We run same-day deliveries of books and small parcels across a campus, where there is nowhere safe to land beside the customer.
We need a multirotor parcel drone that hovers over the customer, lowers the parcel on a cord and flies home.

1. Volume: 40 craft a year.
2. Parcels weigh 0.3 to 2 kg. They measure up to 250 x 190 mm in plan and 120 mm high to the top of a loop of 3 mm cord. The craft must stand on the ground with one aboard.
3. The parcel must come free by itself once it stands on the ground, and never while it is carried.
4. It must lower a parcel 10 m within 45 seconds. If the cord catches on something, the craft must be able to free itself.
5. It must hover for 0.18 hours (about 11 minutes) with 2 kg aboard.
6. If one rotor fails, it must still come down under control. It may lose its heading.
7. It must fit our pads and van: inside a 1.3 m circle, and no more than 450 mm high.
8. One person carries it, so it may weigh no more than 6 kg with batteries and without a parcel.
9. It must take a straight-down landing at 3 g with a full parcel aboard.
10. It flies outdoors, in light rain too.
11. Our chargers take 22.2 V lithium packs. Crews must change packs in the field without tools.
12. Ground crew must be able to switch the craft dead. The rotors may only be released from outside their reach.
13. Cost to build, with bought parts: under 6,000 euros.
14. The maker is a small light-metal and plastics shop. It cannot cut carbon fibre, and this volume will not pay for injection moulds.

# The design

I start with mass, because it sets everything else. My design mass is 4.7 kg empty. Without carbon fibre the frame becomes aluminium, and a tally by groups then comes to about 5.4 kg, still to be weighed. I size on the heavier figure: 7.4 kg with a parcel, or 72.6 N in hover. At 3 g on four feet, a landing puts 7.4 x 9.81 x 3 / 4 = 54 N on each foot.

**What a dead rotor costs**

Four rotors would be simplest. Inside a 1.3 m circle, with 44 mm between discs, a quadcopter can carry 513 mm propellers and a six-rotor craft 404 mm ones. That gives disc areas of 0.83 and 0.77 m², so four rotors would hover on about 4% less power. But when one of four stops, its opposite must stop too, and the remaining two must each lift double and can steady the craft only by letting it spin fast. With six, four remain. I take six.

I don't need the largest discs. Propellers of 14 x 8 inch, with the motors at 400 mm radius, have 0.597 m² of disc and the same 44 mm gaps. Ideal hover power is 72.6^1.5 / √(2 x 1.225 x 0.597) = 511 W. At about half overall efficiency that makes 1,030 W. Over 0.18 h this is 185 Wh, so I fit two 22.2 V, 5 Ah packs, which hold 222 Wh. About a fifth of that should stay in them, though, which leaves 178 Wh, so they must grow.

Each rotor lifts 12.1 N in hover, at about 4,700 rpm and 0.27 N m. The bought 450 rpm/V outrunner is rated at 0.45 N m, with a peak of 0.7. With an opposite pair stopped, each of the other four lifts 18.1 N and needs 0.27 x 1.5 = 0.41 N m, still within the rating. Full thrust is 30 N a rotor. The motor gives 0.021 N m/A, so its peak draws 33 A, and a 40 A controller covers it. The propellers are driven directly. The three clockwise rotors get left-hand studs and nuts, so that drag tightens all six.

**Arms, hub and landing**

The arms are 18 mm square aluminium tube with 1 mm walls. They are sawn and drilled, and the three phase wires run inside. Each lies between two 1.5 mm laser-cut hub plates on M3 studs at 98 and 158 mm radius, with crush spacers inside the tube so that the nuts don't flatten it.

Landing governs the arm. The foot stands at 570 mm radius, so the moment at the outer stud is 54 x 412 = 22.2 N m. There the tube has lost a 3.2 mm hole from roof and floor, and its second moment is about 2,820 mm⁴. The stress is 71 MPa, which 6061-T6 carries easily. Full thrust gives only 23 MPa.

The plates' mid-planes are 19.5 mm apart, so the same moment pushes about 1,150 N into the upper plate from each leg arm. A thin plate buckles before it yields, so four posts tie its middle to the lower plate. I estimate buckling at 2,600 N, still to be tested.

Four arms carry legs and two carry GPS masts. Bent tube legs would need bending tools and fittings at both ends. Pairs of 2 mm laser-cut lattice plates with turned spacers need no tooling, which suits the cost aim at forty craft a year, so I use those. At the hip the screws clamp through aluminium shims into a milled block in the tube, and no nylon is squeezed in that joint. The heel spacer is bonded into a printed bracket below. The feet are moulded EPDM; a small press mould is cheap enough.

**Bringing the cord to the centre**

The parcel must hang on the craft's axis. A drum directly above the stowed hook won't fit: the hook's buffer ends at 204 mm above the ground and the lower hub plate begins at 229.5, while the drum's flanges are 48 mm across. I therefore put the drum 112 mm to one side and lead the cord over a small sheave. The run to the sheave is 106 mm and the cord wanders 5 mm either way, a fleet angle of 2.7°.

The drum has a 16 mm core and is 11 mm wide. It holds 12 m of 1 mm cord to pay out, plus half a metre that stays on. Loosely wound, with 60% fill, the coil is √(16² + 4 x 9,817 / (π x 11 x 0.6)) = 46.4 mm across, just inside the flanges. The fill is a guess, and under 56% the coil overruns them, so a full drum must be wound before release and the 12 m shortened toward 10 if need be. A shroud 0.4 mm from the flanges stops slack turns from escaping. Parcel and hook pull 20.1 N, which on that coil needs 0.47 N m. The 12 V worm gearmotor gives 0.6 N m at 200 rpm, and its worm holds the load without a brake. A landing at 3 g puts 1.4 N m on the locked shaft, where the plain gearmotor may take only 0.9. I therefore order it with a bronze wheel, rated for 2.5 N m locked, which adds about 15 g. It must keep to this size, as a battery strap passes 1 mm from the motor. On the 30 mm mean diameter it pays out 0.31 m/s.

The sheave stands on a load cell, which tells touchdown, release and a snag. A hot-wire cutter above the dock parts a caught cord.

**A hook that lets go by itself**

A driven release would need power at the end of the cord. I use a pivoted hook instead. The load hangs 4.5 mm to one side of the pivot and holds it shut against a spring of 1.4 N at 6.4 mm, or 9 N mm. A parcel of 0.2 kg balances that. When the parcel stands, the hook swings open 30° and a notch strips the loop off. Slack during flight would open it too, so the winch draws the hook into a 22.8 mm bore, where it has no room to open. Between dock and ground a violent gust could still unload it, and I can't accept that above a customer.

**Power, wiring and shell**

The packs lie either side of the winch on a hung tray and plug into leads from a power board in the hub. The speed controllers lie on the lower plate's 22 mm rim, which leads their heat to the arms. A locking switch under a rear arm enables the converters and the rotors' cut-off. The rotors then stay dead until a radio command releases them.

The flight controller stands on four soft dampers: 1.4 N/mm under 50 g rings at 27 Hz. The range sensors look down 235 mm from the cord; a turning parcel sweeps 157.

Cover and tub are vacuum-formed from 1 mm ASA. Injection moulds are ruled out, and printing shells 340 mm across would be slow. Small brackets, dock and housings are printed in PA12.

**Building it and working on it**

Studs, board and controllers go on the lower plate first. The finished arms drop over the studs, and the upper plate and sixteen nuts close the hub. Legs follow, then the tray with its complete winch, the sensors, the electronics on top, and the masts. Packs, shells and propellers come last. In the field, four rubber rings come off, the tub drops, the straps open, and the packs unplug and slide out lengthwise.

**Against the brief**

Three changes called for below, to hook, legs and packs, and the power board's coating are still missing from the model that follows; it can't be released until all are in.

- Parcel: lifting 2 kg is met, with 0.47 of 0.6 N m used. The loop hangs at 136 mm, so a 120 mm parcel clears the ground by at least 16. Its 157 mm sweep stays well inside the feet, which begin at 557.
- Release: in the dock the hook is barred, which meets "never while carried". On the way down 0.3 kg holds it shut by calculation, but a violent gust could still open it, so there "never" is missed. It needs a positive lock, yet to be designed, that holds through a gust's brief slack and opens, without power, only when the slack lasts because the parcel stands. Stripping the loop, and the empty hook sliding out of its dock, are to be tested.
- Lowering: met, 10 m in about 32 s. Cutting a snagged cord is to be tested.
- Hover: missed by calculation, with 185 Wh needed at 7.4 kg and 178 usable; the 1,030 W is to be tested. If the three changes bring the craft to its full 6 kg, the need grows by (8 / 7.4)^1.5 to 208 Wh. That takes packs of at least 260 Wh in all, and a tray to suit, so the 11 minutes must be flown with them in.
- One rotor out: thrust is met, 120 N against 72.6. Control is to be tested; heading is lost.
- Size: met, 1,165 mm across opposite feet and 408.5 mm high.
- Mass: about 5.4 kg estimated against 6, before the three changes, of which the packs alone add about 0.26; to be weighed with them.
- Landing at 3 g: the arm holds by calculation; the hub plate's buckling, the whole leg and the winch are to be drop-tested. The parcel then pulls 60 N on the cord, which at the full coil's radius of 23.2 mm puts 1.4 N m on the locked gearmotor's shaft against a rating of 2.5. So the gearmotor holds by calculation. I estimate that a foot takes only 30 to 35 N sideways, so the craft must land without drift. Wind won't always allow that, and a folding leg would tip it onto turning propellers, so landing in wind is missed: the legs must be braced sideways, for a load still to be worked out and at some cost in mass.
- Light rain: arms and tip wells drain and the range sensors are sealed, but motors and hub are not. The power board and its joints need a protective coating, not yet specified, and the motor's maker must confirm its use in rain. To be tested.
- Packs: met, 22.2 V and no tools.
- Switch and remote release: provided; to be tested.
- Cost: not costed; parts and shop hours must be priced against the 6,000 euros before release. Cut sheet, plain tube, formed shells and prints serve it.
- Volume and shop: met, with no carbon fibre and no injection moulds.

One weakness comes with aluminium. A mast arm of 48 N/mm with 0.25 kg at its end rings at about 70 Hz, a leg arm lower. The rotors turn at 78 Hz loaded and about 67 Hz flying home empty, so the propellers must be balanced. That doesn't move the resonance, which stays open: the arms' shake and fatigue at these speeds must be worked out, and a stiffer tube fitted if they prove too great.

design.py (build123d, millimetres) builds the pieces and their assembly, and ends with product, the parts list, where each made piece names the folder of its shop programs. Its other words: bodies: what moves as one, the first standing still; joins: how the copies of a body hold; joints: a tree, each at 0 in the pose drawn; lifted: off the floor for this move; stops: copies that meet at the end of a range; couples: gears, screws, belts and cables; followers: pushed along until they touch; springs: their two ends; cables: drawn only; order: each copy with the way it comes from, and how far; show: about six seconds of the product at work; in_place: wound, tied or threaded where it sits; carries: the load of its use; yearly: how many are made in a year; spec: the ratings, loads, sizes and flows of such a product; drives: what moves each axis; tools: tool points with their payload; balances: it walks, flies, swims or balances. Part 1 of 3:

FILE: design.py
"""Six-rotor parcel drone with lattice legs and a cord winch."""

import functools
import math

from build123d import *


# ---------------------------------------------------------------- layout
ARMS = (0, 60, 120, 180, 240, 300)  # rotors 1 to 6; the odd ones turn anticlockwise
MAST_ARMS = (0, 180)
LEG_ARMS = (60, 120, 240, 300)
BAYS = tuple(a + 30 for a in ARMS)  # the gaps between the arms
BLADE_ANGLES = (106, 91, 55, 165, 39, 1)
motor_circle_r = 400
arm_z = 240

m3, m3_close, m3_clear = 3, 3.2, 3.4
edge_break = 0.3
print_play = 0.25  # a side, where a printed piece goes into another
tape_t = 1  # foam tape
tie_w, tie_t = 3.6, 1  # cable ties

# ---------------------------------------------------------------- arms
arm_side, arm_wall = 18, 1
arm_bore = arm_side - 2 * arm_wall
arm_top, arm_bottom = arm_z + arm_side / 2, arm_z - arm_side / 2
arm_root, arm_end = 88, 442
root_bolts = (98, 158)
drain_r, drain_d = 335, 2  # through roof and floor
root_drain_r, well_drain_d = 177, 3  # in the floor just outside the shell, and in each tip's well
peg_r, peg_hole_d = 205, 2.5  # through the leg arms
tip_drain_r = 361  # through the mast arms
plate_screws = [(x, y) for x in (-31, 31) for y in (-5, 5)]  # from the motor's axis
block_screws = [(363, -2), (406, -2)]  # radius, height over the arm's axis
leg_screws = [(416, 4.5), (416, -2)]
bar_screw = (181, 3)
bush_wall, bush_l, bush_lip = 0.9, 5, 1.5
keel_w, keel_h, keel_eye_d, keel_rib_t = 1.6, 5, 7.4, 1.5
crush_d, crush_l = 5, arm_bore - 0.1

# The nut block stands on two rails, between which the phase wires pass, and is pushed in flush with the tube's end.
block_w, block_h, block_web = arm_bore - 0.3, arm_bore - 0.2, 1.5
block_from, block_to = 359, arm_end
block_channel_w, block_channel_h = 13.2, 3.3
block_gaps = [(373, 402, block_web), (420, 427, block_web), (420, block_to, 6.5), (435, block_to, block_web)]  # from, to, metal left
bar_l, bar_h = 35, 8

cap_wall, cap_tip, cap_end_wall = 1.5, 456, 2
cap_from, cap_floor = 433, 3
bracket_from, bracket_floor = 384, 1.5
cap_w = arm_side + 2 * cap_wall

# ---------------------------------------------------------------- rotors
motor_plate_d, motor_plate_t = 54, 3
motor_ear_l, motor_ear_w = 72, 18
motor_pcd, motor_relief_d = 25, 10  # 35-series outrunner base: 4 x M3 on 25
motor_plate_window = (13.5, 9)  # radius, diameter
csk_d = 6.72  # ISO 10642 M3
motor_z = arm_top + motor_plate_t
motor_d, motor_h, motor_base_h = 41, 37, 6
motor_shaft_d, motor_tube_d = 4, 14
motor_bearing_d, motor_bearing_w, motor_bearing_z = 11, 4, (2, 22)
stator_d, stator_h, stator_z, stator_teeth, tooth_w = 35, 15, 10.5, 12, 3
magnets, air_gap, can_t, bell_vents = 14, 0.4, 1, 6
phase_exit = (21, 4)  # radius and height at which the leads leave the base

adapter_d, adapter_t, adapter_l = 19, 4, 26
adapter_seat_d, adapter_seat_top = 7.9, 12  # for the propeller's 8 mm bore
adapter_pcd, adapter_pilot_h = 14, 2.5
m2, m2_clear, m2_cbore_d, m2_cbore_h = 2, 2.2, 4, 2.2
stud_d, stud_relief_d, stud_relief_w = 6, 4.7, 2

prop_d, prop_pitch = 356, 203  # 14 x 8 inch
prop_hub_d, prop_hub_h, prop_bore = 20, 12, 8
# radius, chord, thickness, height of mid-chord, steepest blade angle
blade_rows = [(6, 13, 8, 6, 15), (15, 16, 6, 7, 28), (27, 25, 4.6, 9, 36), (41, 31, 3.8, 10.5, 37), (62, 30, 3.2, 11, 90),
              (90, 25, 2.6, 11.5, 90), (120, 20, 2, 12, 90), (150, 14, 1.5, 12, 90), (170, 10, 1.1, 12, 90), (prop_d / 2, 7, 0.8, 12, 90)]
washer_d, washer_t, washer_bore = 20, 2, 6.2
spinner_d, spinner_h, spinner_waist, spinner_tip_r = 12, 19, 4, 1.2
spinner_thread, spinner_drill = 9.5, 13
tommy_d, tommy_z = 3, 11
adapter_z = motor_z + motor_h
prop_z = adapter_z + adapter_t
washer_z = prop_z + prop_hub_h
spinner_z = washer_z + washer_t

# ---------------------------------------------------------------- legs (radius, height)
leg_t, leg_web, leg_rim, leg_boss_r, leg_window_r = 2, 2, 2.2, 3.6, 0.8
inner_chord = (351, 20, 212)  # centre and radius of the chords' centre lines
outer_chord = (151, 2, 427)
inner_nodes = (187, 167, 145, 125, 100, 73, 47, 20)  # heights
outer_nodes = (193, 178, 152, 118, 89, 62, 32, 7)
leg_back, leg_head_depth = 410, 15
leg_crown = [(461, arm_top), (506, 224), (529, 201)]  # the upper plate's outer edge
leg_heel, leg_brow, leg_cheek = (414, 223), (478, 238), (503, 222)
knee_inner, knee_outer = (455, 205), (512, 205)
knee_spur, knee_toe, knee_post = (455, 192), (546, 196), (512, 191)
leg_spare_holes, leg_spare_d = [(458, 245), (468, 240)], 2
leg_spacer_d = 5
heel_boss_r, heel_boss_l, heel_bore = 4.5, 24, leg_spacer_d + 0.1  # reamed, for a bond line
shim_w = 7.5
upper_gap = cap_w
lower_gap = upper_gap - 2 * leg_t
foot_r, foot_l, foot_w, foot_h, foot_sole = 570, 25, 24, 7, 3
foot_tongue_l, foot_tongue_w, foot_tongue_h = 8, 12, 16


def on_chord(chord, z, out=0):
    """The point at height z on a chord, or on the arc that lies further out by so much."""
    r0, z0, radius = chord
    return r0 + math.sqrt((radius + out) ** 2 - (z - z0) ** 2), z


leg_boss_in = leg_boss_r - leg_rim
shin_spacers = [knee_spur, knee_toe, on_chord(inner_chord, inner_nodes[1], leg_boss_in),
                on_chord(outer_chord, outer_nodes[3], -leg_boss_in), on_chord(inner_chord, inner_nodes[6], leg_boss_in)]
knee_spacers = [knee_inner, knee_outer]

# ---------------------------------------------------------------- shell
shell_t, shell_draft, shell_corner_r = 1, 3, 4
cover_flat, cover_rim_z, cover_lip, cover_top_z, cover_top_r = 170, 250, 5, 278, 161
cover_notch_w, cover_notch_h = 22, 3.5
tub_flat, tub_rim_z, tub_knee_z, tub_floor_z, tub_floor_flat = 168, 253, 226, 168.5, 128
tub_notch_w, tub_floor_r = arm_side + 2, 3
tub_lead_notch_w, tub_hook_d = 30, 40  # at the rear arms, and round the dock
tub_vent, tub_vents = (50, 5), [(x, s * y) for x, ys in ((-55, (6, 18)), (48, (22, 34))) for y in ys for s in (-1, 1)]  # air comes in
tub_outlet_d, tub_outlet_z, tub_outlets = 10, 240, [(a, s * side) for a, s in ((60, 1), (120, -1)) for side in (36, 51, 66, 81)]  # and leaves at the rear
LATCHES = [(240, 20), (300, -20), (60, 20), (120, -20)]  # arm, offset from it
latch_upper_z, latch_lower_z = 262, 235
latch_d, latch_neck_d, latch_l, latch_groove = 6.5, 4.6, 7.5, (3.5, 6)
latch_cord_d = 1.5
post_r, post_d, post_top_d, post_pilot = 144, 8, 6, 2.3

# ---------------------------------------------------------------- hub
hub_t = 1.5
hub_tip, hub_tip_w, hub_spoke_w, hub_window_from, hub_window_r = 163, 30, 19, 60, 5
upper_rim_w, lower_rim_w = 8, 22  # the lower rim leads the speed controllers' heat to the arms
hub_edge = hub_tip * math.cos(math.radians(30)) + hub_tip_w / 4  # in the bays
hub_eye_d, hub_lightening_d, hub_lug_r = 40, 18, 5
lower_z, upper_z = arm_bottom - hub_t, arm_top
deck_z = upper_z + hub_t
hub_stud_l = 25  # self-clinching studs, M3: arms, board and deck slide down over them

board_d, board_t = 112, 1.6
board_gap, hub_post_d = 4.5, 6
board_z = arm_bottom + board_gap
hub_post_l = upper_z - board_z - board_t
board_screws = [(x, y) for x in (-22.5, 22.5) for y in (-22.5, 22.5)]  # 45 mm stack pattern
outlet_r, outlet_pitch, outlet_pin_d = 44, 7.2, 2.7  # XT60PW
outlet_w, outlet_h, outlet_body, outlet_nose, plug_l = 15.5, 8.2, 8, 7.5, 16
INLETS, inlet_r, inlet_side, inlet_hole_d = (120, 240), 49, 6, 4.4
inlet_opening = (12, 24)  # passes an XT90 socket
link_angle, switch_angle, link_r = 60, 180, 51  # side-entry sockets for the flight controller's and the arming switch's leads
winch_jack, stow_jack, cutter_jack = (-30, 2), (-14, -4), (-6, -27)  # sockets under the board
lower_openings = [((-24.5, 0), 30, 19), (cutter_jack, 14, 12)]

esc_r, esc_side, esc_l, esc_w, esc_h = hub_edge - lower_rim_w / 2, 31, 46, 22, 9  # each lies along the rim of its bay; esc_side: its supply end
esc_pad_t, esc_tie_side = 0.5, esc_side - esc_l / 2
esc_z = arm_bottom + esc_pad_t
phase_plug_l, phase_plug_w, phase_plug_h, phase_pitch = 12, 16, 6, 5

damper_d, damper_h, damper_neck_d, damper_wall, damper_lip = 9, 6, 5, 0.6, 1.2
dampers = [(x, y) for x in (-20, 20) for y in (-35, 35)]
shelf_l, shelf_w, shelf_t = 64, 84, hub_t
shelf_z = deck_z + damper_h
pilot_l, pilot_w, pilot_h = 82, 50, 15
pilot_z = shelf_z + shelf_t + tape_t
port_z, port_out = pilot_z + 7, 3
end_ports, side_ports = (-20, -13, -6, 6, 18), (-32, -16, 0, 16, 32)
radio_r, radio_l, radio_w, radio_h = 128, 44, 22, 12
receiver_arm, telemetry_arm, modem_arm = 120, 60, 300
radio_coax_x = 8

# ---------------------------------------------------------------- brackets under the rear arms
# The range sensors look down 235 from the cord; a parcel of 250 x 190 sweeps 157.
laser_arm, sonar_arm, sensor_r = 60, 120, 235
SENSOR_ARMS = (laser_arm, sonar_arm)
mount_t, mount_from, mount_ties, mount_lip_h = 3, 182, (186, 216), 4
mount_z = arm_bottom - mount_t
ear_r, ear_side, ear_w = 200, 22, 18
sonar_w, sonar_h, sonar_d, sonar_screw_dy = 22, 7, 16, 13
laser_w, laser_h, laser_lens, laser_screw_dy = 16, 11, (26, 12), 18
lens_h, sensor_thread = 6, 6
bush_d, bush_thread_l = 6, 8  # M6 x 0.75, on the switch and the antennas
switch_body, switch_lever_l = (13, 12, 12), 22
guard_gap, guard_t, guard_h = 20, 1.6, 22
whip_base_d, whip_d, long_whip, short_whip = 9, 6, 100, 35

# ---------------------------------------------------------------- battery tray
tray_t, tray_z = 1.5, 174
tray_top = tray_z + tray_t
tray_corners = [(124, 22), (56, 105), (22, 107), (6, 125), (-6, 125), (-30, 107), (-62, 107), (-110, 40)]
tray_posts = [(x, s * y) for x, y in ((-104, 15), (-4, 42), (0, 119)) for s in (-1, 1)]
tray_post_d, tray_post_l, tray_post_thread = 6, lower_z - tray_top, 8
tray_windows = [((-59, 0), 74, 54), ((100, 0), 36, 18), *[((x, s * y), length, width) for x, y, length, width in ((-10, 76, 114, 38), (46, 28, 66, 32), (-38, 38, 46, 12)) for s in (-1, 1)]]  # middle, length, width
tray_corner_window = [(54, 52), (90, 52), (54, 96)]
battery_l, battery_w, battery_h, battery_x, battery_y = 150, 50, 48, -10, 75  # set off against the winch's weight
mat_t, strap_x, strap_w, strap_t = 2, 30, 20, 1.5
xt90_at, xt90_l, xt90_w, xt90_h, xt90_pitch = (-85, 38), 40, 10, 21, 11
socket_tie_x = xt90_at[0] + xt90_l / 4

# ---------------------------------------------------------------- winch
# The narrow drum stands 106 from the sheave: a fleet angle under 3 degrees, at which the cord lays itself.
cord_d, cord_length = 1, 12000  # paid out; half a metre more stays on the drum
spool_x, spool_z = 112, (tray_top + lower_z) / 2
spool_core_d, spool_flange_d, spool_flange_t, spool_w, spool_hub_d, coil_d = 16, 48, 1.5, 11, 18, 44
journal_d, bearing_d, bearing_w, shoulder_d = 12, 21, 5, 14.5  # 6801 bearings
seat_d, spool_journal_d = bearing_d, journal_d + 0.01  # H7 and k6: the turning ring is the tight one
winch_shaft_d, winch_flat, winch_shaft_l, spool_set_y, spool_set_l, m4 = 8, 3, 15, 9.7, 6, 4
cheek_y, cheek_t, cheek_from, cheek_to, cheek_lip_d = 13, 6, -36, 18, 18.5
cheek_h = lower_z - tray_top
cheek_screws, cheek_thread = (-21, 3), 8  # from the spool's axis
cheek_window = ((-23, 0), 18, 19)
gearbox_screws = [(x, z) for x in (-30, 12) for z in (-15, 15)]
gearbox_cbore_d, gearbox_cbore_h = 6.5, 2  # flat seats round clearance holes, on which the gearbox can be centred
gearbox_l, gearbox_h, gearbox_t, gearbox_nose = 58, 40, 26, 17
winch_can_d, winch_can_l, winch_encoder_l, worm_rise = 31, 57, 10, 4
cheek_holes = [(spool_x + x, s * (cheek_y + cheek_t / 2)) for s in (-1, 1) for x in cheek_screws]
shroud_gap, shroud_t, shroud_w, shroud_mouth = 0.4, 1.4, 15, (108, 158)  # round the flanges, closer than the cord is thick

sheave_d, sheave_root_d, sheave_w, sheave_ring_d = 13, 11, 4, 6.5  # U604
sheave_x, sheave_z = (sheave_root_d + cord_d) / 2, 220.5
fork_t, fork_boss, fork_r, fork_base_t = 3, 0.4, 8, 4
fork_mouths = ((20, 85), (175, 320))  # for the cord, and for the sheave to go in
cell_from, cell_l, cell_w, cell_h, cell_z, cell_end, cell_screw_dy, cell_travel = 17, 47, 12, 6, 203, 3.5, 3, 0.6
cell_top = cell_z + cell_h
fork_screws, cell_screws = ([(x, s * cell_screw_dy) for s in (-1, 1)] for x in (cell_from + cell_end, cell_from + cell_l - cell_end))

# ---------------------------------------------------------------- hook and dock
weight_top, weight_d, weight_h, weight_cone = 196, 22, 22, 4
weight_z = weight_top - weight_h
weight_bore, weight_bore_h, weight_cord_d, weight_flare, weight_pin_z, weight_pin_l = 16, 17, 1.5, 0.7, 5, 20
housing_l, housing_spigot_h, notch_w, notch_h = 44, 10, 7, 14
pivot_x, pivot_drop, pivot_d, pivot_l = 4.5, 12, 3, 18
pivot_seat_d, pivot_eye_d = pivot_d + 0.2, pivot_d + 0.1  # bonded from both ends in the housing, free in the hook
pivot_z = weight_z - pivot_drop
hook_t, hook_play, hook_swing, hook_boss_r, hook_tail_w, hook_tail_h, hook_roof = 3, 0.3, 30, 3.5, 3, 9, 3.5
hook_back, hook_heel_drop, hook_stop_x, hook_drop, hook_toe_t, hook_toe_x, hook_toe_rise = 10.9, 10.5, -8, 26, 5, 8, 1
hook_heel_in = 2.5  # the back slopes in to the heel, so that the empty hook slides out of the dock by its own weight
# 0.2 N/mm: 9 N mm on the shut hook, which 0.2 kg on its toe outweighs, and 4.5 N mm on the open one
spring_d, spring_wire, spring_coils, spring_free, spring_l, spring_rise = 3.4, 0.3, 12, 18.5, 11.5, 6.4

dock_bore, dock_wall, dock_mouth_z, dock_funnel_h, dock_mouth_d, dock_roof_t = weight_d + 0.8, 1.6, 136, 6, 33, 4
buffer_h, buffer_bore = 8, 6
dock_roof_z = weight_top + buffer_h
dock_top = dock_roof_z + dock_roof_t
dock_flange_d, dock_flange_t, dock_rib_t, dock_boss_d, dock_boss_h = 38, 1.5, 3, 7, 10
dock_screws = [(0, s * 21) for s in (-1, 1)]
eye_d, eye_bore, eye_flange_d, eye_flange_t, eye_flare = 8, 3, 11, 1.5, 0.7
cutter_from, cutter_to, cutter_w, cutter_h, cutter_bore = -21, 5, 14, 5, 3
cutter_screws, cutter_pilot = [(-17, s * 4) for s in (-1, 1)], 1.7
# The stow switch looks at the weight's side across 0.4 to 1.2 (1.7 is assured on stainless) over the last 8 before the buffer, which gives 4 more.
stow_z, stow_d, stow_l, stow_recess, stow_nut_h = 183.5, 8, 30, 0.4, 4
stow_face = -dock_bore / 2 - stow_recess
stow_wall_x, stow_wall_t = -20, 2.5

# ---------------------------------------------------------------- masts
mast_r, mast_screw_dx, mast_toe_r, mast_side_dy = 188, 13.5, 3.8, 10
mast_foot_t, mast_neck_d, mast_collar_d, mast_collar, mast_tip_d, mast_base_h = 2.5, 11, 13.5, (8, 18), 8, 27
rod_d, rod_bore, rod_seat = 4, 4.1, 7
mast_set_z, rod_flat_l, rod_flat_depth = 13, 6, 0.5
head_d, head_t, head_hub_d, head_h, head_set_z = 28, 2, 11, 12, 5
head_top = 146  # over the arm
rod_l = head_top - 1 - rod_seat
puck_d, puck_rim_h, puck_dome_h, puck_crown_d = 64, 6.5, 6, 26
puck_z = arm_top + head_top + tape_t

LOW = (Align.CENTER, Align.CENTER, Align.MIN)
HIGH = (Align.CENTER, Align.CENTER, Align.MAX)


# ================================================================ shared sketches
def polar(r, angle, side=0):
    """The point r along the ray at this angle, and side to the left of it."""
    c, s = math.cos(math.radians(angle)), math.sin(math.radians(angle))
    return r * c - side * s, r * s + side * c


def half_section(points):
    """A turned piece's half section from (radius, height) points."""
    with BuildSketch(Plane.XZ) as section:
        Polygon(*points, align=None)
    return section.sketch


def rounded_polygon(points, inset, radius):
    with BuildSketch() as shape:
        Polygon(*points, align=None)
        if inset:
            offset(amount=-inset, kind=Kind.INTERSECTION)
        fillet(shape.vertices(), radius)
    face = shape.face()
    return face if face.normal_at().Z > 0 else -face


def sleeve_profile(d, bore, length, c=edge_break):
    return [(bore / 2, 0), (d / 2 - c, 0), (d / 2, c), (d / 2, length - c), (d / 2 - c, length), (bore / 2, length)]


def make_sleeve(d, bore, length):
    with BuildPart() as sleeve:
        revolve(half_section(sleeve_profile(d, bore, length)), Axis.Z)
    return sleeve.part


# ================================================================ arms
def make_arm(side_holes, both_walls, roof_holes, through_holes):
    with BuildPart() as arm:
        with BuildSketch(Plane.YZ.offset(arm_root)):
            Rectangle(arm_side, arm_side)
            Rectangle(arm_bore, arm_bore, mode=Mode.SUBTRACT)
        extrude(amount=arm_end - arm_root)
        for r, d in through_holes:
            with Locations((r, 0)):
                Hole(d / 2)
        with BuildSketch():
            with Locations(*roof_holes, *[(motor_circle_r + x, y) for x, y in plate_screws]):
                Circle(m3_close / 2)
        extrude(amount=arm_side, mode=Mode.SUBTRACT)
        with Locations((root_drain_r, 0)):
            Cylinder(m3_close / 2, arm_side, align=HIGH, mode=Mode.SUBTRACT)
        with BuildSketch(Plane.XZ):
            with Locations(*side_holes):
                Circle(m3_close / 2)
        extrude(amount=-arm_side, both=both_walls, mode=Mode.SUBTRACT)
    return arm.part


mast_holes = [(mast_r + s * mast_screw_dx, 0) for s in (-1, 1)]
arm_holes = [*[(r, m3_close) for r in root_bolts], (drain_r, drain_d)]
mast_arm_holes, leg_arm_holes = [*arm_holes, (tip_drain_r, drain_d)], [*arm_holes, (peg_r, peg_hole_d)]


def make_leg_arm():
    return make_arm(leg_screws, True, [], leg_arm_holes)


def make_mast_arm():
    return make_arm([*block_screws, bar_screw], False, mast_holes, mast_arm_holes)


def make_crush_spacer():
    return make_sleeve(crush_d, m3_close, crush_l)


def make_root_bush():
    """Keeps the phase wires off the tube's cut end. Its keel carries both crush spacers, and in a mast arm the nut bar, in to their holes."""
    outer, floor = arm_bore - 2 * print_play, print_play - arm_bore / 2
    seat_from, seat_to = (mast_r - arm_root + s * (bar_l / 2 + print_play) for s in (-1, 1))
    seat_z = arm_bore / 2 - bar_h - 0.1
    with BuildPart() as bush:
        with BuildSketch(Plane.YZ):
            RectangleRounded(outer, outer, 1)
        extrude(amount=bush_l)
        chamfer(bush.edges().group_by(Axis.X)[-1], edge_break)
        with BuildSketch(Plane.YZ):
            RectangleRounded(arm_side - 0.4, arm_side - 0.4, 1)
        extrude(amount=-bush_lip)
        with BuildSketch(Plane.YZ):
            RectangleRounded(outer - 2 * bush_wall, outer - 2 * bush_wall, 1)
        extrude(amount=bush_l, both=True, mode=Mode.SUBTRACT)
        with BuildSketch(Plane.XZ):
            end, rib = seat_to + keel_rib_t, seat_from - keel_rib_t
            Polygon((0, floor), (end - 1, floor), (end, floor + 1), (end, seat_z + 3), (seat_to, seat_z + 3), (seat_to, seat_z), (seat_from, seat_z), (seat_from, seat_z + 3),
                    (rib, seat_z + 3), (rib - keel_h, floor + keel_h), (0, floor + keel_h), align=None)
        extrude(amount=keel_w / 2, both=True)
        with BuildSketch(Plane.YZ.offset(rib)):
            with Locations((0, -floor)):
                Rectangle(outer, outer / 2 - 0.5, align=(Align.CENTER, Align.MAX))
            fillet(vertices(), 1)
        extrude(amount=keel_rib_t)
        with Locations(*[(r - arm_root, 0, floor) for r in root_bolts]):
            Cylinder(keel_eye_d / 2, keel_h, align=LOW)
            Cylinder(crush_d / 2 + 0.1, keel_h, align=LOW, mode=Mode.SUBTRACT)
    return bush.part


def make_nut_block():
    """Takes the motor plate's screws from above and the leg's or its own from the side; z = 0 is its top."""
    with BuildPart() as block:
        with BuildSketch():
            with Locations(((block_from + block_to) / 2, 0)):
                Rectangle(block_to - block_from, block_w)
            chamfer(vertices(), 1)
        extrude(amount=-block_h)
        for start, end, left in block_gaps:
            with Locations(((start + end) / 2, 0, -left)):
                Box(end - start, arm_side, block_h, align=HIGH, mode=Mode.SUBTRACT)
        with Locations((motor_circle_r, 0, block_channel_h - block_h)):
            Box(2 * (block_to - block_from), block_channel_w, block_channel_h, align=HIGH, mode=Mode.SUBTRACT)
        with Locations(*[(motor_circle_r + x, y) for x, y in plate_screws]):
            Hole(m3 / 2)
        with Locations(*[Location((r, 0, z - arm_bore / 2), (90, 0, 0)) for r, z in block_screws + leg_screws]):
            Hole(m3 / 2)
    return block.part


def make_nut_bar():
    """Takes the mast base's screws; z = 0 is its top."""
    with BuildPart() as bar:
        with BuildSketch():
            with Locations((mast_r, 0)):
                Rectangle(bar_l, block_w)
            chamfer(vertices(), 1)
        extrude(amount=-bar_h)
        with Locations(*mast_holes):
            Hole(m3 / 2)
        with Locations(Location((bar_screw[0], 0, bar_screw[1] - arm_bore / 2), (90, 0, 0))):
            Hole(m3 / 2)
    return bar.part


def make_tip_sleeve(start, floor):
    """Sleeve over an arm's tip, open above, with a drained well in which the phase wires turn back to the motor."""
    play = 0.1
    with BuildPart() as sleeve:
        with Locations(((start + cap_tip) / 2, 0, arm_side / 2)):
            Box(cap_tip - start, cap_w, arm_side + floor, align=HIGH)
        fillet(sleeve.edges().filter_by(Axis.Z).group_by(Axis.X)[-1], 1.5)
        with BuildSketch(Plane.XY.offset(-arm_side / 2)):
            half, lead = arm_side / 2 + play, 0.5
            Polygon((start, -half - lead), (start + lead, -half), (arm_end, -half), (arm_end, half), (start + lead, half), (start, half + lead), align=None)
        extrude(amount=arm_side, mode=Mode.SUBTRACT)
        with Locations(((arm_end + cap_tip - cap_end_wall) / 2, 0, -arm_bore / 2)):
            Box(cap_tip - cap_end_wall - arm_end, arm_bore, arm_side, align=LOW, mode=Mode.SUBTRACT)
            Hole(well_drain_d / 2)
    return sleeve.part


def make_arm_cap():
    return make_tip_sleeve(cap_from, cap_floor)


shim_pitch = leg_screws[0][1] - leg_screws[1][1]
shim_at = (leg_screws[0][0], leg_screws[1][1] + shim_pitch / 2)


def make_hip_shim():
    """Lies in the bracket's wall, so that the hip screws clamp metal on metal."""
    with BuildPart() as shim:
        with BuildSketch():
            SlotCenterToCenter(shim_pitch, shim_w, rotation=90)
            with GridLocations(0, shim_pitch, 1, 2):
                Circle(m3_close / 2, mode=Mode.SUBTRACT)
        extrude(amount=cap_wall)
    return shim.part


def make_leg_bracket():
    """The leg's heel spacer is bonded in its boss: with the hip screws above, that takes the landing's moment."""
    sleeve = make_tip_sleeve(bracket_from, bracket_floor)
    r, z, floor = leg_heel[0], leg_heel[1] - arm_z, -arm_side / 2 - bracket_floor
    with BuildPart() as bracket:
        add(sleeve)
        with BuildSketch(Plane.XZ):
            Polygon((r - heel_boss_l / 2, floor), (r - heel_boss_r + 1, z - 2), (r + heel_boss_r - 1, z - 2), (r + heel_boss_l / 2, floor), align=None)
            with Locations((r, z)):
                Circle(heel_boss_r)
                Circle(heel_bore / 2, mode=Mode.SUBTRACT)
        extrude(amount=cap_w / 2 - print_play, both=True)
        with BuildSketch(Plane.XZ):
            with Locations((shim_at[0], shim_at[1] + shim_pitch / 2)):
                SlotCenterToCenter(2 * shim_pitch, shim_w + 2 * print_play, rotation=90)
        extrude(amount=cap_w, both=True, mode=Mode.SUBTRACT)
    return bracket.part


# ================================================================ rotors
motor_holes = [polar(motor_pcd / 2, a) for a in (45, 135, 225, 315)]
adapter_holes = [polar(adapter_pcd / 2, a) for a in (0, 120, 240)]


def make_motor_plate():
    with BuildPart() as plate:
        with BuildSketch():
            Circle(motor_plate_d / 2)
            RectangleRounded(motor_ear_l, motor_ear_w, 3)
            Circle(motor_relief_d / 2, mode=Mode.SUBTRACT)
            with PolarLocations(motor_plate_window[0], 4):
                Circle(motor_plate_window[1] / 2, mode=Mode.SUBTRACT)
            with Locations(*plate_screws):
                Circle(m3_close / 2, mode=Mode.SUBTRACT)
        extrude(amount=motor_plate_t)
        with Locations(*[Location((x, y, 0), (180, 0, 0)) for x, y in motor_holes]):
            CounterSinkHole(m3_close / 2, csk_d / 2, counter_sink_angle=90)
    return plate.part


def make_motor_base():
    seat, tube, (low, high) = motor_bearing_d / 2, motor_tube_d / 2, motor_bearing_z
    with BuildPart() as base:
        revolve(half_section([(seat, 0), (18, 0), (19.5, motor_base_h - 1), (19.5, motor_base_h), (tube + 1.5, motor_base_h), (tube + 1.5, stator_z),
                              (tube, stator_z), (tube, high + motor_bearing_w), (seat, high + motor_bearing_w), (seat, high), (seat - 1, high),
                              (seat - 1, low + motor_bearing_w), (seat, low + motor_bearing_w)]), Axis.Z)
        with Locations((phase_exit[0] - 2.5, 0, phase_exit[1] - 0.2)):
            Box(5, 11, 4.4)
        with Locations(*motor_holes):
            Hole(m3 / 2)
    return base.part


def stator_outline():
    with BuildSketch(Plane.XY.offset(stator_z)) as sheet:
        Circle(stator_d / 2)
        Circle(stator_d / 2 - 1.5, mode=Mode.SUBTRACT)
        with PolarLocations(stator_d / 2, stator_teeth, start_angle=180 / stator_teeth):
            Rectangle(6, 2, mode=Mode.SUBTRACT)
        Circle(motor_tube_d / 2 + 2.5)
        with PolarLocations(12.5, stator_teeth):
            Rectangle(8, tooth_w)
        Circle(motor_tube_d / 2, mode=Mode.SUBTRACT)
    return sheet.sketch


def make_motor_stator():
    with BuildPart() as stator:
        extrude(stator_outline(), amount=stator_h)
    return stator.part


def make_motor_winding():
    """Twelve coils and the ring of their links."""
    coil_from, coil_to, build = 10.2, 15.6, 1.1
    with BuildPart() as winding:
        for k in range(stator_teeth):
            way = polar(1, k * 360 / stator_teeth)
            with BuildSketch(Plane((*polar(coil_from, k * 360 / stator_teeth), stator_z + stator_h / 2), x_dir=(0, 0, 1), z_dir=(*way, 0))):
                Rectangle(stator_h + 5, tooth_w + 2 * build)
                chamfer(vertices(), 1.5)
                Rectangle(stator_h, tooth_w, mode=Mode.SUBTRACT)
            extrude(amount=coil_to - coil_from)
        revolve(half_section([(11, stator_z - 3), (13, stator_z - 3), (13, stator_z - 2), (11, stator_z - 2)]), Axis.Z)
    return winding.part


def make_motor_bearing():
    with BuildPart() as bearing:
        r, bore, w = motor_bearing_d / 2, motor_shaft_d / 2 + 0.02, motor_bearing_w
        revolve(half_section([(bore, 0), (3, 0), (3, 0.3), (4.5, 0.3), (4.5, 0), (r, 0), (r, w), (4.5, w), (4.5, w - 0.3), (3, w - 0.3), (3, w), (bore, w)]), Axis.Z)
    return bearing.part


def make_motor_bell():
    r, shaft, skirt, hub = motor_d / 2, motor_shaft_d / 2, motor_base_h + 1, motor_bearing_z[1] + motor_bearing_w + 0.05
    with BuildPart() as bell:
        revolve(half_section([(r - can_t, skirt), (r, skirt), (r, motor_h - 7), (r - 3.5, motor_h - 1), (r - 5, motor_h), (shaft, motor_h), (shaft, hub), (3, hub),
                              (3, motor_h - 7), (9.5, motor_h - 7), (11, motor_h - 2.5), (r - 4.5, motor_h - 2.5), (r - can_t, motor_h - 8)]), Axis.Z)
        for k in range(bell_vents):
            with BuildSketch(Plane((*polar(13, k * 360 / bell_vents), motor_h - 3.8), x_dir=(*polar(1, k * 360 / bell_vents + 90), 0), z_dir=(*polar(1, k * 360 / bell_vents), 0))):
                SlotOverall(12, 4)
            extrude(amount=9, mode=Mode.SUBTRACT)
        with Locations(*[(x, y, motor_h) for x, y in adapter_holes]):
            Hole(m2 / 2, 6)
    return bell.part


def make_motor_magnets():
    back = motor_d / 2 - can_t
    with BuildPart() as ring:
        with BuildSketch(Plane.XY.offset(stator_z)):
            Circle(back)
            Circle(stator_d / 2 + air_gap, mode=Mode.SUBTRACT)
            with PolarLocations(back - 1.4, magnets):
                Rectangle(2, 1.5, mode=Mode.SUBTRACT)
        extrude(amount=stator_h)
    return ring.part


def make_motor_shaft():
    """With the retaining clip under the lower bearing."""
    r, clip = motor_shaft_d / 2, motor_bearing_z[0] - 0.05
    with BuildPart() as shaft:
        revolve(half_section([(0, 0.3), (r, 0.3), (r, clip - 0.6), (3.5, clip - 0.6), (3.5, clip), (r, clip), (r, motor_h + 1.7), (r - 0.3, motor_h + 2), (0, motor_h + 2)]), Axis.Z)
    return shaft.part


adapter_profile = [(adapter_d / 2 - edge_break, 0), (adapter_d / 2, edge_break), (adapter_d / 2, adapter_t), (adapter_seat_d / 2, adapter_t),
                   (adapter_seat_d / 2, adapter_seat_top - 0.5), (adapter_seat_d / 2 - 0.5, adapter_seat_top), (stud_relief_d / 2, adapter_seat_top),
                   (stud_relief_d / 2, adapter_seat_top + stud_relief_w), (stud_d / 2, adapter_seat_top + stud_relief_w),
                   (stud_d / 2, adapter_l - 0.7), (stud_d / 2 - 0.7, adapter_l)]
adapter_pilot_d = motor_shaft_d + 0.05


def make_prop_adapter():
    with BuildPart() as adapter:
        revolve(half_section([(0, 0), *adapter_profile, (0, adapter_l)]), Axis.Z)
        Cylinder(adapter_pilot_d / 2, adapter_pilot_h, align=LOW, mode=Mode.SUBTRACT)
        with Locations(*[(x, y, adapter_t) for x, y in adapter_holes]):
            Cylinder(m2_cbore_d / 2, m2_cbore_h, align=HIGH, mode=Mode.SUBTRACT)
            Cylinder(m2_clear / 2, adapter_t, align=HIGH, mode=Mode.SUBTRACT)
    return adapter.part


def make_left_hand_adapter():
    """For the clockwise rotors: on a left-hand stud, the propeller's drag tightens the spinner."""
    return make_prop_adapter()


def blade_section(r, chord, thick, rise, steepest, hand):
    """Aerofoil at radius r; hand 1 leads toward +y."""
    angle = math.radians(min(math.degrees(math.atan(prop_pitch / (2 * math.pi * r))), steepest))
    foil = [(1, 0.06), (0.7, 0.48), (0.35, 0.7), (0.1, 0.48), (0, 0), (0.1, -0.27), (0.35, -0.3), (0.7, -0.2), (1, -0.06)]
    along = [((0.5 - u) * chord, v * thick) for u, v in foil]
    points = [(hand * (a * math.cos(angle) - b * math.sin(angle)), rise + a * math.sin(angle) + b * math.cos(angle)) for a, b in along]
    with BuildSketch(Plane.YZ.offset(r)) as section:
        with BuildLine():
            Spline(*points)
            Line(points[-1], points[0])
        make_face()
    return section.sketch


def make_propeller(hand):
    with BuildPart() as prop:
        blade = loft([blade_section(*row, hand) for row in blade_rows])
        add(blade.rotate(Axis.Z, 180))
        Cylinder(prop_hub_d / 2, prop_hub_h, align=LOW)
        with Locations((0, 0, prop_hub_h)):
            Cylinder(washer_d / 2 + 0.3, 3, align=LOW, mode=Mode.SUBTRACT)
        Hole(prop_bore / 2)
    return prop.part


def make_propeller_ccw():
    return make_propeller(1)


def make_propeller_cw():
    return make_propeller(-1)


washer_profile = [(washer_d / 2, 0), (washer_d / 2, 0.8), (spinner_d / 2 + 0.5, washer_t)]


def make_prop_washer():
    with BuildPart() as washer:
        revolve(half_section([(washer_bore / 2, 0), *washer_profile, (washer_bore / 2, washer_t)]), Axis.Z)
    return washer.part


spinner_arc_r = ((spinner_h - spinner_waist) ** 2 + (spinner_d / 2 - spinner_tip_r) ** 2) / (spinner_d - 2 * spinner_tip_r)


def make_spinner():
    with BuildPart() as spinner:
        with BuildSketch(Plane.XZ):
            with BuildLine():
                Polyline((spinner_tip_r, spinner_h), (0, spinner_h), (0, spinner_drill + 1.5), (2.5, spinner_drill), (2.5, spinner_thread), (stud_d / 2, spinner_thread),
                         (stud_d / 2, 0), (spinner_d / 2, 0), (spinner_d / 2, spinner_waist))
                TangentArc((spinner_d / 2, spinner_waist), (spinner_tip_r, spinner_h), tangent=(0, 1))
            make_face()
        revolve(axis=Axis.Z)
        with Locations(Location((0, 0, tommy_z), (0, 90, 0))):
            Hole(tommy_d / 2)
    return spinner.part


def make_left_hand_spinner():
    return make_spinner()


# ================================================================ legs
def make_upper_leg_plate():
    head_z = arm_top - leg_head_depth + leg_web / 2
    heel_z, knee_z = leg_heel[1] - leg_boss_r + 1, leg_crown[-1][1]
    windows = [[(leg_heel[0] - 1, head_z), leg_heel, (leg_brow[0] - 12, head_z)], [leg_heel, knee_inner, leg_brow],
               [leg_brow, knee_inner, leg_cheek], [knee_inner, (knee_outer[0] + 9, knee_outer[1]), leg_cheek]]
    screws = [(r, arm_z + z) for r, z in leg_screws]
    with BuildPart() as plate:
        with BuildSketch():
            with BuildLine():
                Polyline(leg_crown[0], (leg_back, arm_top), (leg_back, heel_z + 1), on_chord(inner_chord, heel_z, -leg_rim + 1),
                         (knee_inner[0], knee_z + 1), (knee_outer[0], knee_z + 1), leg_crown[-1])
                ThreePointArc(*leg_crown)
            make_face()
            for corners in windows:
                add(rounded_polygon(corners, leg_web / 2, leg_window_r), mode=Mode.SUBTRACT)
            with Locations(leg_heel, *knee_spacers):
                Circle(leg_boss_r)
            with Locations(leg_heel, *knee_spacers, *screws):
                Circle(m3_close / 2, mode=Mode.SUBTRACT)
            with Locations(*leg_spare_holes):
                Circle(leg_spare_d / 2, mode=Mode.SUBTRACT)
        extrude(amount=leg_t / 2, both=True)
    return plate.part


def make_lower_leg_plate():
    i = [on_chord(inner_chord, z) for z in inner_nodes]
    o = [on_chord(outer_chord, z) for z in outer_nodes]
    windows = [[i[0], i[1], knee_post], [knee_post, i[1], o[1], o[0]], [i[1], o[2], o[1]], [i[1], i[2], o[2]]]
    windows += [[i[k], i[k + 1], o[k]] for k in range(2, 7)] + [[o[k], i[k + 1], o[k + 1]] for k in range(2, 7)]
    inner = [on_chord(inner_chord, z, -leg_rim) for z in (inner_nodes[0] - 1, inner_nodes[4], foot_sole)]
    outer = [on_chord(outer_chord, z, leg_rim) for z in (foot_sole, outer_nodes[3], outer_nodes[0])]
    with BuildPart() as plate:
        with BuildSketch():
            with BuildLine():
                ThreePointArc(*inner)
                Line(inner[-1], outer[0])
                ThreePointArc(*outer)
                Polyline(outer[-1], (knee_toe[0], knee_toe[1] - 2), (knee_toe[0], knee_toe[1] + 3), (knee_outer[0] + 2, knee_outer[1] + 2), (knee_outer[0] - 3, knee_outer[1]),
                         (knee_post[0] - 7, knee_post[1] + 2), (i[0][0] - 1, i[0][1] + 3.5), (knee_inner[0] + 1, knee_inner[1] + 1.5), (knee_inner[0] - 1, knee_inner[1] - 1.5),
                         (i[0][0] - 12, knee_spur[1] - 0.5), (knee_spur[0], knee_spur[1] + 2), (knee_spur[0], knee_spur[1] - 2), inner[0])
            make_face()
            for corners in windows:
                add(rounded_polygon(corners, leg_web / 2, leg_window_r), mode=Mode.SUBTRACT)
            with Locations(*shin_spacers, *knee_spacers):
                Circle(leg_boss_r)
                Circle(m3_close / 2, mode=Mode.SUBTRACT)
        extrude(amount=leg_t / 2, both=True)
    return plate.part


def make_short_leg_spacer():
    return make_sleeve(leg_spacer_d, m3, lower_gap)


def make_long_leg_spacer():
    return make_sleeve(leg_spacer_d, m3, upper_gap)


foot_slot = (on_chord(inner_chord, foot_sole, -leg_rim)[0] - 0.1 - foot_r, on_chord(outer_chord, foot_h, leg_rim)[0] + 0.1 - foot_r)


def make_foot():
    """Rubber shoe over the ends of both lower plates."""
    with BuildPart() as foot:
        with BuildSketch():
            RectangleRounded(foot_l, foot_w, 1)
        extrude(amount=foot_h)
        with BuildSketch(Plane.XY.offset(foot_sole)):
            with Locations(*[(sum(foot_slot) / 2, s * (lower_gap + leg_t) / 2) for s in (-1, 1)]):
                Rectangle(foot_slot[1] - foot_slot[0], leg_t)
            RectangleRounded(foot_l - 4, lower_gap - 3, 1)
        extrude(amount=foot_h, mode=Mode.SUBTRACT)
        with BuildSketch(Plane.XY.offset(foot_sole)):
            RectangleRounded(foot_tongue_l, foot_tongue_w, 1.5)
        extrude(amount=foot_tongue_h - foot_sole, taper=5)
    return foot.part


# ================================================================ shell
def hexagon(flat, z, corner_r=shell_corner_r):
    """Outline with its flats across the arms."""
    with BuildSketch(Plane.XY.offset(z)) as outline:
        RegularPolygon(flat, 6, major_radius=False, rotation=30)
        fillet(outline.vertices(), corner_r)
    return outline.sketch


def parted_outline(flat, z, corner_r=None):
    """Twelve edges in turn, a side and a corner for each arm: of a hexagon with round corners, or of a circle."""
    edges = []
    for a in ARMS:
        if corner_r:
            half = (flat - corner_r) * math.tan(math.radians(30))
            p = [polar(flat, a, -half), polar(flat, a, half), polar((flat - corner_r) / math.cos(math.radians(30)) + corner_r, a + 30), polar(flat, a + 60, -half)]
            edges.append(Edge.make_line((*p[0], z), (*p[1], z)))
        else:
            p = [polar(flat, a + turn) for turn in (-25, 25, 30, 35)]
            edges.append(Edge.make_three_point_arc((*p[0], z), (*polar(flat, a), z), (*p[1], z)))
        edges.append(Edge.make_three_point_arc(*[(*q, z) for q in p[1:]]))
    return Face(Wire(edges))


def cover_form(inset=0.0, below=0.0):
    """The cover as a solid: lip, skirt that runs from six sides into a circle, flat top."""
    lean = math.tan(math.radians(shell_draft))
    flat, corner = cover_flat - inset, shell_corner_r - inset
    with BuildPart() as form:
        loft([parted_outline(flat + below * lean, cover_rim_z - below, corner), parted_outline(flat - cover_lip * lean, cover_rim_z + cover_lip - 0.3 * inset, corner),
              parted_outline(cover_top_r - 0.6 * inset, cover_top_z - inset)], ruled=True)
    return form.part


def tub_form(inset=0.0, above=0.0):
    """The tub as a solid: upright band, sloping facets, floor."""
    lean = math.tan(math.radians(shell_draft))
    knee_flat = tub_flat - (tub_rim_z - tub_knee_z) * lean
    slope = math.atan((knee_flat - tub_floor_flat) / (tub_knee_z - tub_floor_z))
    corner = shell_corner_r - inset
    with BuildPart() as form:
        loft([hexagon(tub_floor_flat - inset * math.tan(math.pi / 4 - slope / 2), tub_floor_z + inset, corner), hexagon(knee_flat - inset, tub_knee_z + inset * math.tan(slope / 2), corner),
              hexagon(tub_flat - inset + above * lean, tub_rim_z + above, corner)], ruled=True)
        fillet(form.edges().group_by(Axis.Z)[0], tub_floor_r - inset)
    return form.part


def latch_seats(form, z):
    """For each latch, the plane on the shell's outside at this height, its z outward."""
    seats = []
    for a, side in LATCHES:
        hits = form.find_intersection_points(Axis((*polar(0, a, side), z), (*polar(1, a), 0)))
        point, normal = max(hits, key=lambda hit: hit[0].dot(Vector(*polar(1, a))))
        seats.append(Plane(point, z_dir=normal))
    return seats


@functools.cache
def cover_seats():
    return latch_seats(cover_form(), latch_upper_z)


@functools.cache
def tub_seats():
    return latch_seats(tub_form(), latch_lower_z)


def make_cover():
    outside, inside, seats = cover_form(), cover_form(shell_t, 1), cover_seats()
    with BuildPart() as cover:
        add(outside)
        add(inside, mode=Mode.SUBTRACT)
        with Locations((0, 0, cover_rim_z)):
            with PolarLocations(cover_flat, len(ARMS)):
                Box(12, cover_notch_w, 2 * cover_notch_h, mode=Mode.SUBTRACT)
        with Locations(*seats):
            Cylinder(m3_close / 2, 4 * shell_t, mode=Mode.SUBTRACT)
    return cover.part


def tub_openings():
    with BuildSketch() as openings:
        Circle(tub_hook_d / 2)
        with Locations(*tub_vents):
            SlotOverall(*tub_vent)
    return openings.sketch


tub_notches = [(tub_notch_w, [a for a in ARMS if a not in SENSOR_ARMS]), (tub_lead_notch_w, SENSOR_ARMS)]


def tub_outlet_seats():
    flat = tub_flat - (tub_rim_z - tub_outlet_z) * math.tan(math.radians(shell_draft))
    return [Plane((*polar(flat, a, side), tub_outlet_z), z_dir=(*polar(1, a), 0)) for a, side in tub_outlets]


def make_tub():
    """The four rubber rings draw its notches up against the arms; with them off, it drops away from the packs and their plugs."""
    outside, inside, seats, openings = tub_form(), tub_form(shell_t, 1), tub_seats(), tub_openings()
    with BuildPart() as tub:
        add(outside)
        add(inside, mode=Mode.SUBTRACT)
        for width, arms in tub_notches:
            with Locations(*[Location((*polar(tub_flat, a), arm_bottom), (0, 0, a)) for a in arms]):
                Box(12, width, 2 * arm_side, align=LOW, mode=Mode.SUBTRACT)
        extrude(openings, amount=tray_z, mode=Mode.SUBTRACT)
        with Locations(*tub_outlet_seats()):
            Cylinder(tub_outlet_d / 2, 4 * shell_t, mode=Mode.SUBTRACT)
        with Locations(*seats):
            Cylinder(m3_close / 2, 4 * shell_t, mode=Mode.SUBTRACT)
    return tub.part


latch_profile = [(latch_d / 2, 0), (latch_d / 2, latch_groove[0]), (latch_neck_d / 2, latch_groove[0]), (latch_neck_d / 2, latch_groove[1]),
                 (latch_d / 2, latch_groove[1]), (latch_d / 2, latch_l - 0.5), (latch_d / 2 - 0.5, latch_l)]


def make_latch_stud():
    with BuildPart() as stud:
        revolve(half_section([(m3 / 2, 0), *latch_profile, (m3 / 2, latch_l)]), Axis.Z)
    return stud.part


def latch_ends(k):
    """The middles of the two grooves that ring k is stretched over."""
    return [seats[k].origin + seats[k].z_dir * sum(latch_groove) / 2 for seats in (tub_seats(), cover_seats())]


def make_latch_ring():
    """A round rubber band, as stretched by half: it pulls with 8 N."""
    low, high = latch_ends(0)
    with BuildPart() as ring:
        with BuildSketch(mode=Mode.PRIVATE) as loop:
            SlotCenterToCenter((high - low).length, latch_neck_d + latch_cord_d)
        with BuildSketch(Plane.YZ):
            with Locations(((latch_neck_d + latch_cord_d) / 2, 0)):
                Circle(latch_cord_d / 2)
        sweep(path=loop.wire())
    return ring.part


def make_cover_post():
    height = cover_top_z - shell_t - deck_z
    with BuildPart() as post:
        revolve(half_section([(post_pilot / 2 + 0.5, 0), (post_d / 2, 0), (post_top_d / 2, height - 1), (post_top_d / 2 - 1, height), (0, height), (0, 11),
                              (post_pilot / 2, 11), (post_pilot / 2, 0.5)]), Axis.Z)
    return post.part


# ================================================================ hub
hub_holes = [polar(r, a) for a in ARMS for r in root_bolts]
hub_studs = hub_holes + board_screws


def hub_outline(rim_w):
    """Six spokes and a rim."""
    near, reach = hub_window_from, hub_edge - rim_w
    wide = lambda r: r * math.tan(math.radians(30)) - hub_spoke_w / 2 / math.cos(math.radians(30))
    with BuildSketch() as outline:
        Polygon(*[polar(hub_tip, a, s * hub_tip_w / 2) for a in ARMS for s in (-1, 1)], align=None)
        fillet(outline.vertices(), 6)
        for a in BAYS:
            corners = [(near, -wide(near)), (reach, -wide(reach)), (reach, wide(reach)), (near, wide(near))]
            add(rounded_polygon([polar(r, a, side) for r, side in corners], 0, hub_window_r), mode=Mode.SUBTRACT)
    return outline.sketch


def make_upper_hub_plate():
    """A landing puts it in compression: four posts tie its middle to the lower plate."""
    outline = hub_outline(upper_rim_w)
    with BuildPart() as plate:
        with BuildSketch():
            add(outline)
            Circle(hub_eye_d / 2, mode=Mode.SUBTRACT)
            with Locations(*dampers):
                Circle(damper_neck_d / 2, mode=Mode.SUBTRACT)
            with Locations(*hub_studs, *[polar(post_r, a) for a in BAYS]):
                Circle(m3_close / 2, mode=Mode.SUBTRACT)
        extrude(amount=hub_t)
    return plate.part

def make_lower_hub_plate():
    outline = hub_outline(lower_rim_w)
    with BuildPart() as plate:
        with BuildSketch():
            add(outline)
            for x, y in [tray_posts[1], *cheek_holes[2:]]:
                with Locations((x, 0)):
                    SlotCenterToCenter(2 * y, 2 * hub_lug_r, rotation=90)
            with Locations(*[(x, y + math.copysign(hub_lug_r, y)) for x, y in tray_posts[-2:]]):
                SlotCenterToCenter(2 * hub_lug_r, 2 * hub_lug_r, rotation=90)
            for at, length, width in lower_openings:
                with Locations(at):
                    RectangleRounded(length, width, 4, mode=Mode.SUBTRACT)
            with Locations(*[Location(polar(inlet_r, a), a) for a in INLETS]):
                RectangleRounded(*inlet_opening, 4, mode=Mode.SUBTRACT)
            with Locations(*[polar(46, a) for a in (0, 30, 150, 210, 330)], (sheave_x, 0)):
                Circle(hub_lightening_d / 2, mode=Mode.SUBTRACT)
            with Locations(*tray_posts, *cheek_holes):
                Circle(m3_close / 2, mode=Mode.SUBTRACT)
            with Locations(*hub_studs):
                Circle(m3 / 2, mode=Mode.SUBTRACT)
        extrude(amount=hub_t)
    return plate.part


def make_board_standoff():
    return make_sleeve(hub_post_d, m3_close, board_gap)


def make_hub_post():
    return make_sleeve(hub_post_d, m3_close, hub_post_l)


def make_controller_shelf():
    with BuildPart() as shelf:
        with BuildSketch():
            RectangleRounded(shelf_l, shelf_w, 8)
            with Locations(*dampers):
                Circle(damper_neck_d / 2, mode=Mode.SUBTRACT)
        extrude(amount=shelf_t)
    return shelf.part


outlet_pins = [polar(outlet_r, a, s * outlet_pitch / 2) for a in BAYS for s in (-1, 1)]
inlet_pads = [polar(inlet_r, a, s * inlet_side) for a in INLETS for s in (-1, 1)]


def make_power_board():
    # Bare board, without its vias and small lead holes
    with BuildPart() as board:
        with BuildSketch():
            Circle(board_d / 2)
            for places, d in ((board_screws, m3_close), (outlet_pins, outlet_pin_d), (inlet_pads, inlet_hole_d)):
                with Locations(*places):
                    Circle(d / 2, mode=Mode.SUBTRACT)
        extrude(amount=board_t)
    return board.part


def xt60_outline(width, height):
    """The keyed section of an XT60 connector: two corners are cut off."""
    w, h, c = width / 2, height / 2, height / 3
    return [(-w, -h), (w - c, -h), (w, c - h), (w, h - c), (w - c, h), (-w, h)]


def make_outlet_socket():
    with BuildPart() as socket:
        with Locations((outlet_body / 2 - 2, 0, 0)):
            Box(outlet_body + 4, outlet_w, outlet_h, align=LOW)
        with BuildSketch(Plane.YZ.offset(outlet_body)):
            with Locations((0, outlet_h / 2)):
                Polygon(*xt60_outline(outlet_w - 2, outlet_h - 2), align=None)
        extrude(amount=outlet_nose)
        with Locations((0, -outlet_pitch / 2), (0, outlet_pitch / 2)):
            Cylinder(outlet_pin_d / 2 - 0.1, board_t + 1, align=HIGH)
    return socket.part


def make_outlet_plug():
    with BuildPart() as plug:
        with BuildSketch(Plane.YZ.offset(outlet_body)):
            with Locations((0, outlet_h / 2)):
                Polygon(*xt60_outline(outlet_w, outlet_h - 0.2), align=None)
        extrude(amount=plug_l)
        with BuildSketch(Plane.YZ.offset(outlet_body)):
            with Locations((0, outlet_h / 2)):
                Polygon(*xt60_outline(outlet_w - 2, outlet_h - 2), align=None)
        extrude(amount=outlet_nose, mode=Mode.SUBTRACT)
    return plug.part


def make_brick(length, width, height, radius):
    """A bought case or pad with round corners, standing on z = 0."""
    with BuildPart() as brick:
        with BuildSketch():
            RectangleRounded(length, width, radius)
        extrude(amount=height)
    return brick.part


def make_speed_controller():
    """Board on an aluminium heat spreader, with a keyed three-pole socket in the end away from its supply."""
    with BuildPart() as esc:
        with BuildSketch(Plane.YZ):
            with Locations((0, esc_h / 2)):
                RectangleRounded(esc_w, esc_h, 2.5)
        extrude(amount=esc_l)
        with BuildSketch(Plane.YZ.offset(esc_l)):
            with Locations((0, esc_h / 2)):
                Polygon(*xt60_outline(phase_plug_w, phase_plug_h), align=None)
        extrude(amount=-5, mode=Mode.SUBTRACT)
    return esc.part


def make_phase_plug():
    with BuildPart() as plug:
        with BuildSketch(Plane.YZ.offset(esc_l - 5)):
            with Locations((0, esc_h / 2)):
                Polygon(*xt60_outline(phase_plug_w, phase_plug_h), align=None)
        extrude(amount=phase_plug_l + 5)
    return plug.part


def make_damper():
    """Its necks button into the deck and the shelf."""
    r, neck, middle = damper_d / 2, damper_neck_d / 2, damper_h / 2
    outside = [(neck + 0.5, -hub_t - damper_lip), (r - 0.5, -hub_t), (neck, -hub_t), (neck, 0), (r - 1, 0), (r, 2)]
    inside = [(r - damper_wall, 2.2), (r - 1.4, damper_wall), (neck - 1, damper_wall), (neck - 1, -hub_t - damper_lip)]
    flipped = lambda points: [(x, 2 * middle - z) for x, z in points[::-1]]
    with BuildPart() as damper:
        revolve(half_section([*outside, *flipped(outside), *flipped(inside), *inside]), Axis.Z)
    return damper.part


def make_flight_controller():
    with BuildPart() as pilot:
        with BuildSketch():
            RectangleRounded(pilot_l, pilot_w, 2)
        extrude(amount=pilot_h)
        chamfer(pilot.edges().group_by(Axis.Z)[-1], 1)
        with Locations(*[(s * pilot_l / 2, y, port_z - pilot_z) for s in (-1, 1) for y in end_ports]):
            Box(2 * port_out, 5.5, 4.5)
        with Locations(*[(x, s * pilot_w / 2, port_z - pilot_z) for s in (-1, 1) for x in side_ports]):
            Box(10, 2 * port_out, 4.5)
    return pilot.part


def make_radio():
    with BuildPart() as radio:
        with BuildSketch():
            RectangleRounded(radio_l, radio_w, 2)
        extrude(amount=radio_h)
        chamfer(radio.edges().group_by(Axis.Z)[-1], 1)
        with Locations((-radio_l / 2, 0, radio_h / 2)):
            Box(2 * port_out, 10, 4.5)
        with Locations(Location((radio_coax_x, 0, radio_h / 2), (90, 0, 0))):
            Cylinder(2, radio_w + 2 * port_out)
    return radio.part


# ================================================================ battery tray
strap_places = [(battery_x + x, y) for y in (-battery_y, battery_y) for x in (-strap_x, strap_x)]


def make_battery_tray():
    with BuildPart() as tray:
        with BuildSketch():
            Polygon(*tray_corners, *[(x, -y) for x, y in tray_corners[::-1]], align=None)
            fillet(vertices(), 6)
            for at, length, width in tray_windows:
                with Locations(at):
                    RectangleRounded(length, width, 5, mode=Mode.SUBTRACT)
            for s in (-1, 1):
                add(rounded_polygon([(x, s * y) for x, y in tray_corner_window], 0, 4), mode=Mode.SUBTRACT)
            with Locations(*[(x, y + s * (battery_w + strap_t + 1) / 2) for x, y in strap_places for s in (-1, 1)]):
                SlotCenterToCenter(strap_w, strap_t + 1, mode=Mode.SUBTRACT)
            with Locations(*[(socket_tie_x, t * xt90_at[1] + s * (xt90_w + tie_t + 1) / 2) for t in (-1, 1) for s in (-1, 1)]):
                SlotCenterToCenter(tie_w, tie_t + 1, mode=Mode.SUBTRACT)
            Circle(dock_mouth_d / 2 + print_play, mode=Mode.SUBTRACT)
            with Locations(*tray_posts, *cheek_holes, *dock_screws, *cell_screws):
                Circle(m3_close / 2, mode=Mode.SUBTRACT)
        extrude(amount=tray_t)
    return tray.part


def make_tray_post():
    with BuildPart() as post:
        revolve(half_section(sleeve_profile(tray_post_d, 0, tray_post_l)), Axis.Z)
        with Locations(Location((0, 0, 0), (180, 0, 0)), (0, 0, tray_post_l)):
            Hole(m3 / 2, tray_post_thread)
            Hole(2.5 / 2, tray_post_thread + 2)
    return post.part


def make_battery():
    with BuildPart() as battery:
        Box(battery_l, battery_w, battery_h, align=LOW)
        fillet(battery.edges().filter_by(Axis.X), 3)
    return battery.part


def make_battery_strap():
    """Hook-and-loop band round a pack and the tray under it."""
    height = battery_h + mat_t + tray_t
    with BuildPart() as strap:
        with BuildSketch(Plane.YZ):
            with Locations((0, height / 2 - tray_t)):
                RectangleRounded(battery_w + 2 * strap_t, height + 2 * strap_t, strap_t)
                Rectangle(battery_w, height, mode=Mode.SUBTRACT)
        extrude(amount=strap_w / 2, both=True)
    return strap.part


def make_battery_connector(way):
    """One half of an XT90 pair, lying on edge."""
    with BuildPart() as half:
        with BuildSketch(Plane.XZ):
            with Locations((0, xt90_h / 2)):
                Polygon(*xt60_outline(xt90_h, xt90_w), align=None, rotation=90)
        extrude(amount=-way * xt90_l / 2)
    return half.part


def make_tie(width, height, below):
    """Cable tie round a part that stands on z = 0 and the plate under it."""
    with BuildPart() as tie:
        with BuildSketch(Plane.XZ):
            with Locations((0, (height - below) / 2)):
                RectangleRounded(width + 2 * tie_t, height + below + 2 * tie_t, tie_t)
                Rectangle(width, height + below, mode=Mode.SUBTRACT)
        extrude(amount=tie_w / 2, both=True)
        with Locations((0, 0, height)):
            Box(5, tie_w + 2, 4, align=LOW)
    return tie.part


# ================================================================ brackets under the rear arms
def make_sensor_bracket(sensor_w, screw_dy):
    """Pegged and tied under an arm, whose underside is z = 0: a seat for a range sensor, and an ear to each side."""
    with BuildPart() as bracket:
        with BuildSketch():
            with Locations((mount_from, 0)):
                Rectangle(sensor_r - mount_from, arm_side, align=(Align.MIN, Align.CENTER))
            with Locations((ear_r, 0)):
                RectangleRounded(ear_w, 2 * ear_side + guard_gap + 2 * guard_t, 1.5)
            with Locations((sensor_r, 0)):
                RectangleRounded(sensor_w, 2 * screw_dy + 7, 3)
            with Locations((ear_r, -ear_side), (ear_r, ear_side)):
                Circle(bush_d / 2 + print_play, mode=Mode.SUBTRACT)
            with Locations((sensor_r, -screw_dy), (sensor_r, screw_dy)):
                Circle(m3_clear / 2, mode=Mode.SUBTRACT)
        extrude(amount=-mount_t)
        with Locations(*[(ear_r, s * (arm_side / 2 + print_play + guard_t / 2)) for s in (-1, 1)]):
            Box(ear_w, guard_t, mount_lip_h, align=LOW)
        with Locations((peg_r, 0)):
            Cylinder(peg_hole_d / 2 - print_play, arm_wall, align=LOW)
    return bracket.part


def make_laser_bracket():
    return make_sensor_bracket(laser_w, laser_screw_dy)


def make_sonar_bracket():
    """Two ribs keep the arming switch from turning, and two fins guard its lever."""
    plain = make_sensor_bracket(sonar_w, sonar_screw_dy)
    with BuildPart() as bracket:
        add(plain)
        with Locations(*[(ear_r, ear_side + s * (switch_body[1] / 2 + print_play + guard_t / 2)) for s in (-1, 1)]):
            Box(switch_body[0], guard_t, 2, align=LOW)
        with Locations(*[(ear_r, ear_side + s * (guard_gap + guard_t) / 2, -mount_t) for s in (-1, 1)]):
            Box(ear_w - 3, guard_t, guard_h, align=HIGH)
    return bracket.part
